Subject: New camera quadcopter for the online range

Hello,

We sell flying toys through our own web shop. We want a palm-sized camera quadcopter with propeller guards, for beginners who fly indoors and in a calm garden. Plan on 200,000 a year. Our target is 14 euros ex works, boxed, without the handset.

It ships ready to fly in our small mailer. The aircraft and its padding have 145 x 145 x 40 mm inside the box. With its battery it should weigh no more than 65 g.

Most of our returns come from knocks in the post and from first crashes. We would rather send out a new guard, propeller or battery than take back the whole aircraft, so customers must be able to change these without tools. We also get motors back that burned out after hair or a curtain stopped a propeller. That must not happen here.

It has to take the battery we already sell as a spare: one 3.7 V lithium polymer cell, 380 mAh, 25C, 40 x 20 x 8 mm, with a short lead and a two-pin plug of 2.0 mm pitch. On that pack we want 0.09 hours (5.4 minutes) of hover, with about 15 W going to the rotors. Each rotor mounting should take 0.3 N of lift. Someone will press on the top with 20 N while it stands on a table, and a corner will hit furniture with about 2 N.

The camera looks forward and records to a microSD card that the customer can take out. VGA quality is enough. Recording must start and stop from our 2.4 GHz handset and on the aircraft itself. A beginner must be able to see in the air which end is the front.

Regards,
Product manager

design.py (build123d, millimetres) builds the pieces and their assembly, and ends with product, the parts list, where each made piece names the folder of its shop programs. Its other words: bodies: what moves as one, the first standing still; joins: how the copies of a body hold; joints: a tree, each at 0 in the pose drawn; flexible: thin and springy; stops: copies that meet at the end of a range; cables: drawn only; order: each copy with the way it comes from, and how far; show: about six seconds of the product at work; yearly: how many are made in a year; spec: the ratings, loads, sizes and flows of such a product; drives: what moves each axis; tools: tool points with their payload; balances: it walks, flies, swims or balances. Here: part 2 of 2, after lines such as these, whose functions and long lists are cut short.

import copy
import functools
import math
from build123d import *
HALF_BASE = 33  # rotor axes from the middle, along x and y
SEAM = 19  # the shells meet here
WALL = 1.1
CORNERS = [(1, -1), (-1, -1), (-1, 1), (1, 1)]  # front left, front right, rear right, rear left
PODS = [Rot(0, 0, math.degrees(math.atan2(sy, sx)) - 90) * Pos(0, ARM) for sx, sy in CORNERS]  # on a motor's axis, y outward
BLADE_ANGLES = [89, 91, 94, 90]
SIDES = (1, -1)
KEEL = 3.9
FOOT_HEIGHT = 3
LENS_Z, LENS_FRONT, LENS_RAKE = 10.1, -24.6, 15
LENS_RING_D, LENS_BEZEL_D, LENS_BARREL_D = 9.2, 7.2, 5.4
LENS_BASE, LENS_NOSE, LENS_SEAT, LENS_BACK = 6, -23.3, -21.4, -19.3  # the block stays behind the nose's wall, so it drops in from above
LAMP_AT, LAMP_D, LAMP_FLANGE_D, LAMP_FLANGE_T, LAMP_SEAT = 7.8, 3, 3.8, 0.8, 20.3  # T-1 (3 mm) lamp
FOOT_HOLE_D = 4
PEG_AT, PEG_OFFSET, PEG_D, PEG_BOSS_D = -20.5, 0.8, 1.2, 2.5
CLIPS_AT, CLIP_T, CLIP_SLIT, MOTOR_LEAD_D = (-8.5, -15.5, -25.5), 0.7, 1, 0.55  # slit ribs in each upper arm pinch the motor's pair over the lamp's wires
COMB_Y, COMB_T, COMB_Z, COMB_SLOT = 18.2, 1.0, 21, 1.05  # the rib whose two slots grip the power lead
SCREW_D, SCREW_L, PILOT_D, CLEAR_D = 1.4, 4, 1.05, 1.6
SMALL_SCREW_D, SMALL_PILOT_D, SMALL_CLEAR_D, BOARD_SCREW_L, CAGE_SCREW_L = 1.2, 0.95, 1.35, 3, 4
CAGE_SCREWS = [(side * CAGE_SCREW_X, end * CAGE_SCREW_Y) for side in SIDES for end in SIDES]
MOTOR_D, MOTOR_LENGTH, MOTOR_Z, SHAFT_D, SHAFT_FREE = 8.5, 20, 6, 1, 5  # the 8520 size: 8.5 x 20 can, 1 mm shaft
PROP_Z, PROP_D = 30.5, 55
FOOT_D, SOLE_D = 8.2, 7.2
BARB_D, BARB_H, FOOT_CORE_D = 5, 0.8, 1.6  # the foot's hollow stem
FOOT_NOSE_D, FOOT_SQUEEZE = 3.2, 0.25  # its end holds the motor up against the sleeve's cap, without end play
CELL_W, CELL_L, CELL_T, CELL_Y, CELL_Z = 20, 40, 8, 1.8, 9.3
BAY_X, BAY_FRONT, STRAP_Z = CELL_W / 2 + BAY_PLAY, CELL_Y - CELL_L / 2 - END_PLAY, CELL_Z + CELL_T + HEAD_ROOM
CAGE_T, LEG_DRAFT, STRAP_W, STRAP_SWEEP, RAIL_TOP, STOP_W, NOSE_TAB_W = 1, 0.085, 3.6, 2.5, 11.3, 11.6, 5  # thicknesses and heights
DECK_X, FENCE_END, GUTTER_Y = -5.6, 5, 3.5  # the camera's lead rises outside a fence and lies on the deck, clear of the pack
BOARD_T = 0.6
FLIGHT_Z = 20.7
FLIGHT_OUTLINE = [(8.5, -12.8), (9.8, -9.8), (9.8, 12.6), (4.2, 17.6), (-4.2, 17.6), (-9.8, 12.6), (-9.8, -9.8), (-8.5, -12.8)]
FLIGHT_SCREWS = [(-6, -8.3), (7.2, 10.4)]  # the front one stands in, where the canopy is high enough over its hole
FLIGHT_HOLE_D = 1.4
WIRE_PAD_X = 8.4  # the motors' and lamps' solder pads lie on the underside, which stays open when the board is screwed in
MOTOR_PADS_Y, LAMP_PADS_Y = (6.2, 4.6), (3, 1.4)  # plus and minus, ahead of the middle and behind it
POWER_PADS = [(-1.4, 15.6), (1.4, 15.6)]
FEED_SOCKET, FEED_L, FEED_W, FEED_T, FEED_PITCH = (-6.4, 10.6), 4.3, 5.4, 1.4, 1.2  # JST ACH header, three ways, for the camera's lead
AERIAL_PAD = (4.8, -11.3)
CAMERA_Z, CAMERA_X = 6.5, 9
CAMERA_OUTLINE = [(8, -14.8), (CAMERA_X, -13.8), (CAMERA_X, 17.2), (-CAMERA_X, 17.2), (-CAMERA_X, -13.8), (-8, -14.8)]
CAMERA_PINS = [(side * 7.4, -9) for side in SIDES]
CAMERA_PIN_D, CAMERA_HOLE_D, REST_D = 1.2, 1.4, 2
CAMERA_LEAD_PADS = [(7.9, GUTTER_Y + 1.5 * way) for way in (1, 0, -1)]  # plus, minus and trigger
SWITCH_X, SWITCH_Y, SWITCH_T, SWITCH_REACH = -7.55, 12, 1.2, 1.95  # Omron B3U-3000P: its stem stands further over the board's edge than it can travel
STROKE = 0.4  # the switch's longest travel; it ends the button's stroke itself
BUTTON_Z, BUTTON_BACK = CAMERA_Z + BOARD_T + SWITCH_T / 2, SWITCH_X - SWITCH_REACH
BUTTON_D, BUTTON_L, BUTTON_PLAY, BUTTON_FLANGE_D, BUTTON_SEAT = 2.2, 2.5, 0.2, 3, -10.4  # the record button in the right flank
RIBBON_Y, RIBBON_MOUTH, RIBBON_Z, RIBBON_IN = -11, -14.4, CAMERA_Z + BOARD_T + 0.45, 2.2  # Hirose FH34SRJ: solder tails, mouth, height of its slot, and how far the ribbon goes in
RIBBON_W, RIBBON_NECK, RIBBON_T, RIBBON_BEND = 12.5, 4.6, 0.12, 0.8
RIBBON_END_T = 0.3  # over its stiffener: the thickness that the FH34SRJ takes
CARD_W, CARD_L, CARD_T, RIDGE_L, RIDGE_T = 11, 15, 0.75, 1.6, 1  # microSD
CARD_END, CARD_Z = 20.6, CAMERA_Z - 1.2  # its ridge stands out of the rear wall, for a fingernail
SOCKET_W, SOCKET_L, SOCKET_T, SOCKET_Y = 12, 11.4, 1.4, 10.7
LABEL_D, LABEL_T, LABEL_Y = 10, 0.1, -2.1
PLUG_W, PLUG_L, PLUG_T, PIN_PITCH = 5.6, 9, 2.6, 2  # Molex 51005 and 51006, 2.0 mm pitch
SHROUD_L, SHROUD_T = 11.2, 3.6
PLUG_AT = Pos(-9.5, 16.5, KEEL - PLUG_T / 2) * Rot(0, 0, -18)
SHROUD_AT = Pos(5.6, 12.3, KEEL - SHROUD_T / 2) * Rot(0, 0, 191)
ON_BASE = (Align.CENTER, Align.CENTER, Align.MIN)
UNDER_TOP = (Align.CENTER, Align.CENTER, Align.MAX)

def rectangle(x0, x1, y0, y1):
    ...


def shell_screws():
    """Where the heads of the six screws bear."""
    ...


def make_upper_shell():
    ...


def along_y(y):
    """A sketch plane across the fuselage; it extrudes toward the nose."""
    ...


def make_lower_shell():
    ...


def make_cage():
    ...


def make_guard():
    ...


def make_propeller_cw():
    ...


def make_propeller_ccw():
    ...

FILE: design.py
def make_foot():
    """A pad whose barbed stem pops through the floor of a motor cup and bears on the motor."""
    stem, barb, core, floor, end = FOOT_HOLE_D / 2, BARB_D / 2, FOOT_CORE_D / 2, FOOT_HEIGHT + WALL, MOTOR_Z + FOOT_SQUEEZE
    with BuildPart() as p:
        with BuildSketch(Plane.XZ) as s:
            Polygon((0, 0), (SOLE_D / 2, 0), (FOOT_D / 2, FOOT_HEIGHT), (stem, FOOT_HEIGHT), (stem, floor), (barb, floor), (barb, floor + 0.25), (stem - 0.2, floor + BARB_H),
                    (FOOT_NOSE_D / 2, end), (core, end), (core - 0.05, 2.2), (0, 2.2), align=None)
            fillet(s.vertices().group_by(Axis.Y)[0].sort_by(Axis.X)[-1], 0.5)
        revolve(axis=Axis.Z)
    return p.part


def make_button():
    """A plunger along z. Its flange keeps it in the shell, and the switch's spring pushes it out."""
    stem, flange, back = BUTTON_D / 2, BUTTON_FLANGE_D / 2, BUTTON_SEAT - BUTTON_BACK
    with BuildPart() as p:
        with BuildSketch(Plane.XZ) as s:
            Polygon((0, back), (flange - 0.3, back), (flange - 0.02, back + 0.3), (flange, 0), (stem, 0), (stem - 0.03, BUTTON_L), (0, BUTTON_L), align=None)
            fillet(s.vertices().group_by(Axis.Y)[-1].sort_by(Axis.X)[-1], 0.5)
        revolve(axis=Axis.Z)
    return p.part


# ================================================================== boards
def board(outline, holes, d):
    with BuildPart() as p:
        with BuildSketch():
            Polygon(*outline, align=None)
            with Locations(*holes):
                Circle(d / 2, mode=Mode.SUBTRACT)
        extrude(amount=BOARD_T)
    return p.part


def make_flight_board():
    return board(FLIGHT_OUTLINE, FLIGHT_SCREWS, FLIGHT_HOLE_D)


def make_camera_board():
    return board(CAMERA_OUTLINE, CAMERA_PINS, CAMERA_HOLE_D)


# ================================================================== bought parts
def turned(profile):
    with BuildPart() as p:
        with BuildSketch(Plane.XZ):
            Polygon(*profile, align=None)
        revolve(axis=Axis.Z)
    return p.part


def make_motor_can():
    """Can, brush cap, and the magnet on its bearing tube; a bush at each end of the tube."""
    r, top, bush = MOTOR_D / 2, MOTOR_LENGTH, SHAFT_D / 2 + 0.02
    return turned([(0, 0), (r, 0), (r, top - 0.3), (r - 0.3, top), (bush, top), (bush, top - 2), (0.9, top - 2), (0.9, 7.2), (bush, 7.2), (bush, 5.2), (1.4, 5.2), (1.4, 5.8), (3.1, 5.8),
                   (3.1, top - 1.6), (1.4, top - 1.6), (1.4, top - 0.6), (r - 0.4, top - 0.6), (r - 0.4, 3.4), (1.4, 3.4), (1.4, 1), (0, 1)])


def make_motor_rotor():
    """Shaft, commutator and the self-supporting cup winding."""
    shaft, end = SHAFT_D / 2, MOTOR_LENGTH + SHAFT_FREE
    return turned([(0, 1.05), (shaft, 1.05), (shaft, 1.6), (1, 1.6), (1, 4), (3.65, 4), (3.65, MOTOR_LENGTH - 1.8), (3.3, MOTOR_LENGTH - 1.8), (3.3, 5.1), (shaft, 5.1), (shaft, end - 0.15), (shaft - 0.15, end), (0, end)])


def make_screw(d, length):
    head, high = 0.96 * d, 0.83 * d
    with BuildPart() as p:
        add(turned([(0, -length), (0.1 * d, -length), (d / 2, 0.8 * d - length), (d / 2, 0), (head, 0), (head, 0.48 * d), (head - 0.4, high), (0, high)]))
        with BuildSketch(Plane.XY.offset(high)):  # cross recess PH000
            Rectangle(1.1 * d, 0.4)
            Rectangle(0.4, 1.1 * d)
        extrude(amount=-d / 2, mode=Mode.SUBTRACT)
    return p.part


def make_lamp():
    with BuildPart() as p:
        Cylinder(LAMP_FLANGE_D / 2, LAMP_FLANGE_T, align=UNDER_TOP)
        Cylinder(LAMP_D / 2, 3.6, align=ON_BASE)
        fillet(p.edges().sort_by(Axis.Z)[-1], 1.3)
        with Locations(*[(side * 1.27, 0, -LAMP_FLANGE_T) for side in SIDES]):
            Box(0.45, 0.45, 1.1, align=UNDER_TOP)
    return p.part


def make_lens_block():
    with BuildPart() as p:
        with BuildSketch(along_y(LENS_BACK)):
            RectangleRounded(LENS_BASE, LENS_BASE, 1)
        extrude(amount=LENS_BACK - LENS_SEAT)
        with BuildSketch(along_y(LENS_SEAT)):
            Circle(LENS_BARREL_D / 2)
        extrude(amount=LENS_SEAT - LENS_NOSE)
        with BuildSketch(along_y(LENS_NOSE)):
            Circle(1.6)
        extrude(amount=-0.6, taper=50, mode=Mode.SUBTRACT)
    return p.part


def make_ribbon():
    """It leaves the lens block's lower edge, dips in a loop that takes up the play, and ends, stiffened, inside its socket."""
    start, end = Vector(LENS_BACK - RIBBON_T, LENS_Z - LENS_BASE / 2), RIBBON_MOUTH + RIBBON_IN
    low, level = start + Vector(RIBBON_BEND, -RIBBON_BEND), Vector(RIBBON_MOUTH - 0.6, RIBBON_Z)
    with BuildPart() as p:
        with BuildSketch(Plane.YZ):
            with BuildLine():
                TangentArc(start, low, tangent=(0, -1))
                TangentArc(low, (low + level) / 2, tangent=(1, 0))
                TangentArc(level, (low + level) / 2, tangent=(-1, 0))
                Line(level, (end, RIBBON_Z))
            trace(line_width=RIBBON_T)
        extrude(amount=RIBBON_W, both=True)
        with Locations((0, end, RIBBON_Z - RIBBON_T / 2)):
            Box(RIBBON_W, end - level.X, RIBBON_END_T, align=(Align.CENTER, Align.MAX, Align.MIN))
        with BuildSketch():
            half = [(RIBBON_NECK / 2, LENS_BACK - 1), (RIBBON_NECK / 2, low.X + 1.2), (RIBBON_W / 2, level.X), (RIBBON_W / 2, end + 1)]
            Polygon(*half, *[(-x, y) for x, y in half[::-1]], align=None)
        extrude(amount=LENS_Z, mode=Mode.INTERSECT)
    return p.part


def make_ribbon_socket():
    """Its mouth is at the origin, on the board; the flap is shut."""
    with BuildPart() as p:
        Box(RIBBON_W + 1.5, 3.8, 1, align=(Align.CENTER, Align.MIN, Align.MIN))
        with Locations((0, 0, RIBBON_Z + (RIBBON_END_T - RIBBON_T) / 2 - CAMERA_Z - BOARD_T)):
            Box(RIBBON_W + 0.06, 2 * RIBBON_IN, RIBBON_END_T - 0.02, mode=Mode.SUBTRACT)
    return p.part


def make_switch():
    """Side-push tact switch, standing on the board; the stem points to -x."""
    with BuildPart() as p:
        Box(2.5, 3, SWITCH_T, align=ON_BASE)
        with Locations((-1.25, 0, SWITCH_T / 2)):
            Box(2, 1.75, 0.65, mode=Mode.SUBTRACT)
    return p.part


def make_switch_stem():
    with BuildPart() as p:
        with Locations((-SWITCH_REACH, 0, SWITCH_T / 2)):
            Box(SWITCH_REACH - 0.25 - STROKE, 1.7, 0.6, align=(Align.MIN, Align.CENTER, Align.CENTER))
        chamfer(p.faces().sort_by(Axis.X)[0].edges().filter_by(Axis.Z), 0.35)
    return p.part


def make_feed_socket():
    """It hangs under the board and is open downward and toward +x; the plug's shoulders key it."""
    with BuildPart() as p:
        Box(FEED_L, FEED_W, FEED_T, align=UNDER_TOP)
        add(make_feed_plug(-0.01), mode=Mode.SUBTRACT)
    return p.part


def make_feed_plug(grow=0.0):
    with BuildPart() as p:
        with BuildSketch(Plane.XY.offset(-0.25)):
            half = [(0.5 - FEED_L / 2, 2.1 + grow), (1.2, 2.1 + grow), (1.2, 1.8 + grow), (FEED_L / 2 + 0.3, 1.8 + grow)]
            Polygon(*[(x, -y) for x, y in half], *half[::-1], align=None)
        extrude(amount=0.25 - FEED_T)
    return p.part


def make_battery():
    with BuildPart() as p:
        Box(CELL_W, CELL_L, CELL_T, align=ON_BASE)
        fillet(p.edges().filter_by(Axis.Y), 1.8)
        fillet(p.faces().sort_by(Axis.Y)[0].edges(), 1.6)
        fillet(p.faces().sort_by(Axis.Y)[-1].edges(), 0.3)
    return p.part


def make_card():
    """microSD, 11 x 15 x 1, with the step and the notch in one edge and the ridge at its end."""
    with BuildPart() as p:
        with BuildSketch():
            w = CARD_W / 2
            Polygon((-w, 0), (-w, -CARD_L), (w - 1.3, -CARD_L), (w - 1.3, -9.7), (w, -8.4), (w, -7.5), (w - 0.7, -7.5), (w - 0.7, -6.4), (w, -5.7), (w, 0), align=None)
        extrude(amount=CARD_T)
        with Locations((0, 0, CARD_T)):
            Box(CARD_W, RIDGE_L, RIDGE_T, align=(Align.CENTER, Align.MAX, Align.MAX))
    return p.part


def make_card_socket():
    with BuildPart() as p:
        Box(SOCKET_W, SOCKET_L, SOCKET_T, align=UNDER_TOP)
        with Locations((0, CARD_END - CARD_L - SOCKET_Y, CARD_Z - CAMERA_Z)):
            Box(CARD_W - 0.02, CARD_L, CARD_T, align=(Align.CENTER, Align.MIN, Align.MIN), mode=Mode.SUBTRACT)
        for y, (side, below, above) in ((SOCKET_L / 2 - 0.8, (-0.01, 0, 0)), (SOCKET_L / 2, (0.35, 0.17, 0.35))):  # its flared mouth
            with BuildSketch(along_y(y)):
                Polygon(*rectangle(-CARD_W / 2 - side, CARD_W / 2 + side, CARD_Z - CAMERA_Z - below, CARD_Z - CAMERA_Z + CARD_T + above), align=None)
        loft(mode=Mode.SUBTRACT)
    return p.part


def make_battery_plug():
    """Mouth toward +x, wires from -x."""
    with BuildPart() as p:
        Box(PLUG_L, PLUG_W, PLUG_T)
        chamfer(p.faces().sort_by(Axis.X)[-1].edges(), 0.3)
        with Locations(*[(-PLUG_L / 2, side * PIN_PITCH / 2) for side in SIDES]):
            Box(2, 1.5, 1.5, mode=Mode.SUBTRACT)
        with Locations(*[(PLUG_L / 2, side * PIN_PITCH / 2) for side in SIDES]):
            Box(6, 0.8, 0.8, mode=Mode.SUBTRACT)
        with Locations((1.5, 0, -PLUG_T / 2)):  # the key
            Box(4, 0.8, 0.4, align=UNDER_TOP)
    return p.part


def make_power_socket():
    """The shrouded header on the aircraft's lead. Mouth toward +x, wires from -x."""
    length, shroud, wall = SHROUD_L, 6.2, 0.55
    with BuildPart() as p:
        Box(length, PLUG_W - 0.6, SHROUD_T - 0.6)
        with Locations((length / 2, 0)):
            Box(shroud, PLUG_W + 0.1 + 2 * wall, SHROUD_T, align=(Align.MAX, Align.CENTER, Align.CENTER))
            Box(1.6, 8.4, SHROUD_T, align=(Align.MAX, Align.CENTER, Align.CENTER))
            Box(shroud - 1, PLUG_W + 0.1, PLUG_T + 0.1, align=(Align.MAX, Align.CENTER, Align.CENTER), mode=Mode.SUBTRACT)
        with Locations((length / 2, 0, -SHROUD_T / 2)):  # the key's slot
            Box(shroud - 1.4, 1, 1.2, align=(Align.MAX, Align.CENTER, Align.CENTER), mode=Mode.SUBTRACT)
        with Locations(*[(length / 2 - shroud + 2.2, side * PIN_PITCH / 2) for side in SIDES]):
            Box(3.4, 0.6, 0.6)
        with Locations(*[(-length / 2, side * PIN_PITCH / 2) for side in SIDES]):
            Box(2, 1.5, 1.5, mode=Mode.SUBTRACT)
        with Locations(*[(-1.9, side * PIN_PITCH / 2, -SHROUD_T / 2) for side in SIDES]):  # the terminals' latch windows
            Box(1.6, 0.9, 1.4, mode=Mode.SUBTRACT)
    return p.part


def make_label():
    with BuildPart() as p:
        Cylinder(LABEL_D / 2, LABEL_T, align=UNDER_TOP)
    return p.part


# ================================================================== assembly
def rotor_at(k):
    return Pos(CORNERS[k][0] * HALF_BASE, CORNERS[k][1] * HALF_BASE, PROP_Z) * Rot(0, 0, BLADE_ANGLES[k])


if __name__ == "__main__":
    can, rotor, foot, lamp = make_motor_can(), make_motor_rotor(), make_foot(), make_lamp()
    cw, ccw = make_propeller_cw(), make_propeller_ccw()
    screw, cage_screw, board_screw = make_screw(SCREW_D, SCREW_L), make_screw(SMALL_SCREW_D, CAGE_SCREW_L), make_screw(SMALL_SCREW_D, BOARD_SCREW_L)
    head_down = Rot(180, 0, 0)
    assembly = Compound(children=[
        Location() * make_upper_shell(),  # Upper shell-1
        Location() * make_lower_shell(),  # Lower shell-1
        Location() * make_cage(),  # Battery cage-1
        Location() * make_guard(),  # Guard-1
        rotor_at(0) * cw,  # Front propeller CW-1
        rotor_at(1) * ccw,  # Front propeller CCW-1
        rotor_at(2) * cw,  # Rear propeller CW-1
        rotor_at(3) * ccw,  # Rear propeller CCW-1
        *[pod * Pos(0, 0, MOTOR_Z) * can for pod in PODS],  # Motor can
        *[pod * Pos(0, 0, MOTOR_Z) * rotor for pod in PODS],  # Motor rotor
        *[pod * foot for pod in PODS],  # Foot
        *[pod * Pos(0, LAMP_AT, LAMP_SEAT) * lamp for pod in PODS[:2]],  # Front lamp
        *[pod * Pos(0, LAMP_AT, LAMP_SEAT) * lamp for pod in PODS[2:]],  # Rear lamp
        Pos(0, 0, FLIGHT_Z) * make_flight_board(),  # Flight board-1
        Pos(0, 0, CAMERA_Z) * make_camera_board(),  # Camera board-1
        Pos(0, SOCKET_Y, CAMERA_Z) * make_card_socket(),  # Card socket-1
        Pos(0, CARD_END, CARD_Z) * make_card(),  # Memory card-1
        Pos(SWITCH_X, SWITCH_Y, CAMERA_Z + BOARD_T) * make_switch(),  # Record switch-1
        Pos(SWITCH_X, SWITCH_Y, CAMERA_Z + BOARD_T) * make_switch_stem(),  # Switch stem-1
        Pos(BUTTON_SEAT, SWITCH_Y, BUTTON_Z) * Rot(0, -90, 0) * make_button(),  # Record button-1
        Pos(*FEED_SOCKET, FLIGHT_Z) * make_feed_socket(),  # Camera socket-1
        Pos(*FEED_SOCKET, FLIGHT_Z) * make_feed_plug(),  # Camera plug-1
        Pos(0, RIBBON_MOUTH, CAMERA_Z + BOARD_T) * make_ribbon_socket(),  # Ribbon socket-1
        Pos(0, 0, LENS_Z) * make_lens_block(),  # Lens block-1
        Location() * make_ribbon(),  # Lens ribbon-1
        Pos(0, CELL_Y, CELL_Z) * make_battery(),  # Battery-1
        PLUG_AT * make_battery_plug(),  # Battery plug-1
        SHROUD_AT * make_power_socket(),  # Power socket-1
        Pos(0, LABEL_Y, KEEL) * make_label(),  # Inspection label-1
        *[Pos(at) * head_down * screw for at in shell_screws()],  # Shell screw
        *[Pos(x, y, STRAP_Z + CAGE_T) * cage_screw for x, y in CAGE_SCREWS],  # Cage screw
        *[Pos(x, y, FLIGHT_Z) * head_down * board_screw for x, y in FLIGHT_SCREWS],  # Board screw
    ])


# ================================================================== wiring
def lead(d, colour, points):
    """A wire through points, heading at each along the circle through it and its neighbours."""
    points = [Vector(p) for p in points]
    chords = [b - a for a, b in zip(points, points[1:])]
    ways = [chords[0], *(a / a.length ** 2 + b / b.length ** 2 for a, b in zip(chords, chords[1:]))]
    ways.append(chords[-1] * (2 * ways[-1].dot(chords[-1]) / chords[-1].length ** 2) - ways[-1])
    return {"d": d, "finish": colour, "through": [["frame", [round(v, 2) for v in p], [round(v, 3) for v in way.normalized()]] for p, way in zip(points, ways)]}


def arm_leads(k):
    """A motor's two leads and a lamp's two enamelled wires: up the cup's keel or round the can, through the upper arm's three clips, past its peg, to the flight board.
    From the first clip on they lie above the seam."""
    (sx, sy), leads = CORNERS[k], []
    pod = lambda x, y, z: (PODS[k] * Pos(-sx * x, y, z)).position  # x toward the tail
    clipped = lambda v, past, z: [pod(v, CLIPS_AT[0], z), pod(v, CLIPS_AT[1], z), pod(past, PEG_AT, z), pod(v, CLIPS_AT[2], z)]
    colours = ("red plastic", "blue plastic") if k % 2 == 0 else ("white plastic", "black plastic")
    for side, colour, pad in zip(SIDES, colours, MOTOR_PADS_Y):
        v, out = 0.26 * side, -0.3 * side
        leads.append(lead(MOTOR_LEAD_D, colour, [pod(v, -2.2, MOTOR_Z - 0.28), pod(v, -3.3, 5.4), pod(v, -4.45, 5.8), pod(v, -4.9, 7.3), pod(v, -4.9, 12), pod(v, -5.3, 17), pod(v, -6.4, 18.75), *clipped(v, v - 1.05, SEAM + 0.33),
                                                 (sx * (12.4 + out / 2), sy * (12.4 - out), 19.5), (sx * (10.5 + out), sy * 9.6, 19.9), (sx * (10 + out), sy * (pad + 1.6), 20.2), (sx * WIRE_PAD_X, sy * pad, FLIGHT_Z - MOTOR_LEAD_D / 2)]))
    for side, pad in zip(SIDES, LAMP_PADS_Y):
        v = 0.12 * side
        leads.append(lead(0.2, "copper", [pod(1.25 * side, LAMP_AT - 0.2, LAMP_SEAT - 1.5), pod(3 * side, 4.2, 19.4), pod(4.6 * side, 0.3, 19.7), pod(3.2 * side, -3.9, 19.8), *clipped(v, v - 0.75, SEAM + 0.85),
                                          (sx * 12.5, sy * (12.3 + v), 20.1), (sx * (10.7 + v), sy * 9.4, 20.6), (sx * (10.2 + v), sy * (pad + 2), 20.55), (sx * WIRE_PAD_X, sy * pad, FLIGHT_Z - 0.12)]))
    return leads


def into_plug(place, back, way, radius, lean):
    """The bend by which a lead comes down into one way of a plug, leaning toward the plug's y."""
    drop = lambda a: radius * (1 - math.cos(math.radians(a)))
    bend = [Pos(-radius * math.sin(math.radians(a)), lean * drop(a), math.sqrt(1 - lean ** 2) * drop(a)) for a in (70, 35, 0)]
    return [(place * Pos(0.6 - back, way * PIN_PITCH / 2) * at).position for at in bend]


def power_leads():
    """The battery's pair loops round the right of the tail, the aircraft's pair through the canopy's comb and round the left.
    Red lies aft in both plugs, so that red meets red when they are joined."""
    leads, rear, high = [], CELL_Y + CELL_L / 2, COMB_Z + 1.3
    battery_loops = [[(-11.8, 23, 11.3), (-15.3, 22.4, 9.6), (-16.8, 21.1, 7.4)], [(-11.8, 23, 12.8), (-15.9, 22.2, 11.3), (-18, 19.8, 8)]]
    aircraft_loops = [[(2.5, 21.8, 21.8), (7.6, 24.3, 19.3), (12.6, 21.6, 14.1), (14.8, 18.5, 8.4)], [(2.9, 24.5, 21.6), (7.7, 25.6, 19.6), (14.1, 22.4, 14.7), (15.8, 18, 9.7)]]
    for side, colour, (x, y), right, left in zip(SIDES, ("#d8321e plastic", "black plastic"), POWER_PADS[::-1], battery_loops, aircraft_loops):
        out = -0.7 * side
        leads.append(lead(1.3, colour, [(-8.2, rear + 0.2, 12.4 + out), *right, *into_plug(PLUG_AT, PLUG_L / 2, side, 4.8 + out / 2, 0.2)]))
        leads.append(lead(1.3, colour, [(x, y, high), (x, COMB_Y + COMB_T / 2, high), *left, *into_plug(SHROUD_AT, SHROUD_L / 2, -side, 5.4 + out / 2, -0.45)]))
    return leads


def camera_leads():
    """Plus, minus and trigger: soldered to the camera board, up the gutter outside the cage's fence, folded once on its deck, and across to the plug.
    The 37 mm above the gutter let the plug go in while the shells stand open, hinged on that flank."""
    leads, deck, gutter = [], STRAP_Z + CAGE_T + 0.25, BAY_X + CAGE_T + 0.25
    for way, colour, (x, y) in zip((1, 0, -1), ("red plastic", "white plastic", "yellow plastic"), CAMERA_LEAD_PADS):
        v, bend = 0.42 * way, 1.8 - 0.42 * way
        rise = [(x, y, CAMERA_Z + BOARD_T + 0.2), (9.7, GUTTER_Y + 1.6 * v, 7.8), (11, GUTTER_Y + v, 9.2), (gutter, GUTTER_Y + v, 11.3), (gutter + 0.3, GUTTER_Y + v, 15), (gutter + 0.6, GUTTER_Y + v, 18), (gutter - 0.6, GUTTER_Y - 0.2 + v, deck + 0.2)]
        fold = [(7.3 + bend, 1.2 + v / 2, deck), (7.3 + bend, -2, deck), (7.3 + bend, -5.4, deck), (7.3, -5.4 - bend, deck), (7.3 - bend, -5.4, deck), (7.3 - bend, -2, deck), (7.3 - bend, 4.5, deck + 0.1)]
        across = [(3.6 + v, 8.6 + v, 19.7), (0, FEED_SOCKET[1] - 0.3 + 2 * v, 20), (FEED_SOCKET[0] + FEED_L / 2 + 0.3, FEED_SOCKET[1] + way * FEED_PITCH, FLIGHT_Z - 0.8)]
        leads.append(lead(0.4, colour, rise + fold + across))
    return leads


ROTORS = ["front left rotor", "front right rotor", "rear right rotor", "rear left rotor"]
PROPELLERS = ["Front propeller CW-1", "Front propeller CCW-1", "Rear propeller CW-1", "Rear propeller CCW-1"]
LAMPS = ["Front lamp-1", "Front lamp-2", "Rear lamp-1", "Rear lamp-2"]
SPIN = [-1, 1, -1, 1]  # diagonal rotors turn the same way
UP, DOWN, AFT = [0, 0, 1], [0, 0, -1], [0, 1, 0]
copies = lambda name, count: [f"{name}-{k + 1}" for k in range(count)]
turns = lambda *each: {rotor: 360 * way * n for rotor, way, n in zip(ROTORS, SPIN, each)}
RED = "#b3141e paint"
MOTOR = "coreless DC motor 8520, 3.7 V 1.8 A, 1 mm shaft"
CAMERA = "camera module OV7670, 0.3 MP, 2.8 V and 1.8 V, 6 x 6 mm, with its 24-way 0.5 mm ribbon"
SWITCH = "tact switch Omron B3U-3000P, side push, 1.6 N, with its return spring"
product = {
    "name": "Palm-sized camera quadcopter with propeller guard",
    "yearly": 200000,
    "pieces": {
        "Upper shell": {"folder": "upper_shell", "material": "ABS", "finish": RED},
        "Lower shell": {"folder": "lower_shell", "material": "ABS", "finish": RED},
        "Battery cage": {"folder": "battery_cage", "material": "ABS", "finish": "black plastic"},
        "Guard": {"folder": "guard", "material": "PP", "finish": "black plastic"},
        "Front propeller CW": {"folder": "propeller_cw", "material": "PP", "finish": "#ffa21f plastic"},
        "Front propeller CCW": {"folder": "propeller_ccw", "material": "PP", "finish": "#ffa21f plastic"},
        "Rear propeller CW": {"folder": "propeller_cw", "material": "PP", "finish": "#2e2e32 plastic"},
        "Rear propeller CCW": {"folder": "propeller_ccw", "material": "PP", "finish": "#2e2e32 plastic"},
        "Foot": {"folder": "foot", "material": "rubber NR", "finish": "black rubber"},
        "Record button": {"folder": "record_button", "material": "ABS", "finish": "black plastic"},
        "Flight board": {"folder": "flight_board", "material": "FR4", "finish": "#1c7a4a plastic"},
        "Camera board": {"folder": "camera_board", "material": "FR4", "finish": "#1c7a4a plastic"},
        "Motor can": {"bought": MOTOR, "material": "steel", "finish": "nickel", "grams": 4.3},
        "Motor rotor": {"bought": MOTOR, "material": "copper", "finish": "copper", "grams": 0.7},
        "Front lamp": {"bought": "LED 3 mm blue 3 V 20 mA, leads cropped", "finish": "clear", "grams": 0.08},
        "Rear lamp": {"bought": "LED 3 mm red 2 V 20 mA, leads cropped", "finish": "clear", "grams": 0.08},
        "Lens block": {"bought": CAMERA, "finish": "black plastic", "grams": 0.3},
        "Lens ribbon": {"bought": CAMERA, "finish": "#5a2a14 plastic", "flexible": True, "grams": 0.02},
        "Ribbon socket": {"bought": "FPC connector Hirose FH34SRJ-24S-0.5SH", "finish": "white plastic", "grams": 0.08},
        "Record switch": {"bought": SWITCH, "finish": "stainless steel", "grams": 0.02},
        "Switch stem": {"bought": SWITCH, "finish": "black plastic", "grams": 0.002},
        "Camera socket": {"bought": "header JST BM03B-ACHSS-GAN, 3 pins, 1.2 mm, 2 A", "finish": "white plastic", "grams": 0.03},
        "Camera plug": {"bought": "plug JST ACHR-03V-S, 3 pins, 1.2 mm, 2 A", "finish": "white plastic", "grams": 0.02},
        "Card socket": {"bought": "microSD socket Molex 104031-0811", "finish": "stainless steel", "grams": 0.3},
        "Memory card": {"bought": "microSD card 1 GB", "finish": "black plastic", "grams": 0.25},
        "Battery": {"bought": "lithium polymer battery pack 40 x 20 x 8, 3.7 V 380 mAh 25C with protection circuit", "finish": "#26262a plastic", "grams": 10.5},
        "Battery plug": {"bought": "battery plug Molex 51005, 2 pins, 2.0 mm", "finish": "white plastic", "grams": 0.2},
        "Power socket": {"bought": "battery socket Molex 51006, 2 pins, 2.0 mm", "finish": "white plastic", "grams": 0.25},
        "Inspection label": {"bought": "self-adhesive paper label 10 mm", "material": "card", "finish": "#f6ee3c plastic", "grams": 0.01},
        "Shell screw": {"bought": "TAPPING 1.4x4"},
        "Cage screw": {"bought": "TAPPING 1.2x4"},
        "Board screw": {"bought": "TAPPING 1.2x3"},
    },
    "bodies": {"frame": ["Lower shell-1"], **{rotor: [f"Motor rotor-{k + 1}", PROPELLERS[k]] for k, rotor in enumerate(ROTORS)}, "record button": ["Record button-1", "Switch stem-1"]},
    "joins": [
        *[[PROPELLERS[k], f"Motor rotor-{k + 1}", "press"] for k in range(4)],
        *[[copy, shell, "press"] for copy in copies("Motor can", 4) for shell in ("Upper shell-1", "Lower shell-1")],  # and shut in between the shells
        *[[copy, "Upper shell-1", "press"] for copy in LAMPS],
        ["Guard-1", "Upper shell-1", "snap"],  # eight hooks, sprung by their collars
        *[[copy, "Lower shell-1", "snap"] for copy in copies("Foot", 4)],
        *[[copy, "Camera board-1", "solder"] for copy in ("Card socket-1", "Ribbon socket-1", "Record switch-1")],
        ["Lens ribbon-1", "Ribbon socket-1", "clamp"],  # by the socket's own flap
        ["Camera socket-1", "Flight board-1", "solder"],
        ["Camera plug-1", "Camera socket-1", "press"],
        ["Memory card-1", "Card socket-1", "press"],
        ["Battery-1", "Battery cage-1", "snap"],
        ["Inspection label-1", "Lower shell-1", "glue"],
    ],
    "joints": [
        *[{"name": rotor, "type": "hinge", "on": "frame", "moves": rotor, "at": [sx * HALF_BASE, sy * HALF_BASE, MOTOR_Z + MOTOR_LENGTH - 1], "axis": UP} for rotor, (sx, sy) in zip(ROTORS, CORNERS)],
        {"name": "record button", "type": "slide", "on": "frame", "moves": "record button", "at": [BUTTON_SEAT, SWITCH_Y, BUTTON_Z], "axis": [1, 0, 0], "range": [0, STROKE]},
    ],
    "stops": [{"joint": "record button", "at": 0, "between": ["Record button-1", "Lower shell-1"]}, {"joint": "record button", "at": STROKE, "between": ["Switch stem-1", "Record switch-1"]}],
    # Direct drive. The motor gives 1 mN m at 30,000 rpm and 3.5 mN m at stall. With these blades it hovers at 18,000 rpm and 0.75 mN m;
    # full throttle is 25,000 rpm, 1.4 mN m and 26 g a rotor, about twice the weight in all.
    "drives": [{"joint": rotor, "by": [f"Motor can-{k + 1}", f"Motor rotor-{k + 1}"], "rated": 0.001, "peak": 0.0035, "speed": 180000, "brake": False} for k, rotor in enumerate(ROTORS)],
    "tools": [{"on": "Lens block-1", "at": [0, LENS_FRONT, LENS_Z], "payload_kg": 0}],
    "balances": True,

    # Rails: VBAT, 3.7 V and 7.5 A at full throttle, from the battery through its plug and the power socket (22 AWG) to J1 of the flight board; the plug is the only switch and stop.
    #        +3V0, 40 mA, from the flight board's regulator, for the processor, the gyro and the radio.
    #        +2V8, up to 150 mA, from the camera board's regulator, for the video processor, the lens block and the card; +1V8, 20 mA, from a second one, for the image sensor's core.
    # Motors 1 to 4, 1.8 A each at full throttle and 4.2 A at stall: pads M1 to M4, 5 A low-side transistors Q1 to Q4, a pair of 30 AWG leads in each arm. They have no brake and no encoder.
    #        The processor reads each transistor's drain, halved, between pulses; where a driven motor gives no voltage of its own for 0.2 s it is jammed, and all four are cut.
    # Pod lamps, 8 to 10 mA each: pads D7 to D10, transistor Q5, a pair of enamelled wires in each arm. The two eye lamps, 5 mA each, are on the board under the eyes.
    # Camera board: its J1 to the keyed plug at J2 of the flight board; red and white feed it, and yellow lets the handset start and stop a recording, as the button does.
    # Lens block: the ribbon to J2 of the camera board. Radio: a wire aerial in the nose.
    "cables": [
        *[wire for k in range(4) for wire in arm_leads(k)],
        *power_leads(),
        *camera_leads(),
        lead(0.4, "#d0d0d0 plastic", [(*AERIAL_PAD, FLIGHT_Z + BOARD_T + 0.2), (5.6, -15, 21.2), (4.8, -20, 18.6), (0, -22.6, 17.2), (-4.8, -20, 18.6), (-5.8, -14.5, 20.8)]),
    ],
    "order": [
        {"put": ["Lower shell-1"]},
        {"put": ["Record button-1"], "path": [[3, 0, 0], [0, 0, 25]]},
        {"group": "camera", "steps": [  # the ribbon is latched on the bench; board and lens block then go straight down together
            {"put": ["Camera board-1"]},
            {"put": ["Card socket-1"], "from": DOWN, "travel": 10},
            {"put": ["Ribbon socket-1"], "from": UP, "travel": 10},
            {"put": ["Record switch-1", "Switch stem-1"], "from": UP, "travel": 10},
            {"put": ["Lens block-1", "Lens ribbon-1"], "from": [0, -1, 0], "travel": 10},
        ]},
        {"put": ["@camera"], "from": UP, "travel": 25},
        {"put": ["Battery cage-1"], "from": UP, "travel": 25},
        {"put": copies("Cage screw", 4), "from": UP, "travel": 12},
        {"group": "flight", "steps": [{"put": ["Flight board-1"]}, {"put": ["Camera socket-1"], "from": DOWN, "travel": 10}]},  # with its power lead and aerial
        {"group": "top", "steps": [  # built on its back; the leads of lamps and motors are pressed into the clips and soldered on the board's open face
            {"put": ["Upper shell-1"]},
            {"put": ["@flight"], "from": DOWN, "travel": 15},
            {"put": copies("Board screw", 2), "from": DOWN, "travel": 12},
            {"put": LAMPS, "from": DOWN, "travel": 12},
            *[{"put": [f"Motor can-{k + 1}", f"Motor rotor-{k + 1}"], "from": DOWN, "travel": 20} for k in range(4)],
            {"put": ["Camera plug-1"], "from": DOWN, "travel": 10},  # on its lead from the lower shell, which is held open beside it
        ]},
        {"put": ["@top"], "from": UP, "travel": 25},
        {"put": copies("Shell screw", 6), "from": DOWN, "travel": 25},
        {"put": copies("Foot", 4), "from": DOWN, "travel": 10},
        {"put": ["Guard-1"], "from": UP, "travel": 20},
        {"put": PROPELLERS, "from": UP, "travel": 15},
        {"put": ["Inspection label-1"], "from": DOWN, "travel": 10},
        {"put": ["Memory card-1"], "from": AFT, "travel": 25},
        {"put": ["Battery-1"], "from": AFT, "travel": 55},
        {"put": ["Battery plug-1", "Power socket-1"], "from": DOWN, "travel": 10},
    ],
    "show": [
        {"light": True, "seconds": 0.3},
        {"move": {"record button": STROKE}, "seconds": 0.15},
        {"move": {"record button": 0}, "seconds": 0.15},
        {"move": turns(1, 1, 1, 1), "seconds": 1},
        {"move": turns(5, 5, 5, 5), "seconds": 1.2, "steady": True},
        {"move": turns(7, 7, 9, 9), "seconds": 1, "steady": True},
        {"move": turns(9, 11, 13, 11), "seconds": 1, "steady": True},
        {"move": turns(13, 13, 17, 13), "seconds": 1, "steady": True},
        {"move": turns(14, 14, 18, 14), "seconds": 0.8},
    ],
    "spec": {"size": [130.6, 130.6, 33.4], "grams": 55, "volts": 3.7, "watts": 15, "run_hours": 0.09,
             # Full thrust; a hand on the canopy, which the two screwed shells bear together; a bump on a corner of the guard
             "loads": [*[{"on": copy, "newtons": 0.3, "way": UP} for copy in PROPELLERS], {"on": "Upper shell-1", "newtons": 20, "way": DOWN, "at": [0, 8, 27.2]},
                       {"on": "Guard-1", "newtons": 2, "way": [-1, 1, 0], "at": [55.5, -55.5, 29]}]},
}
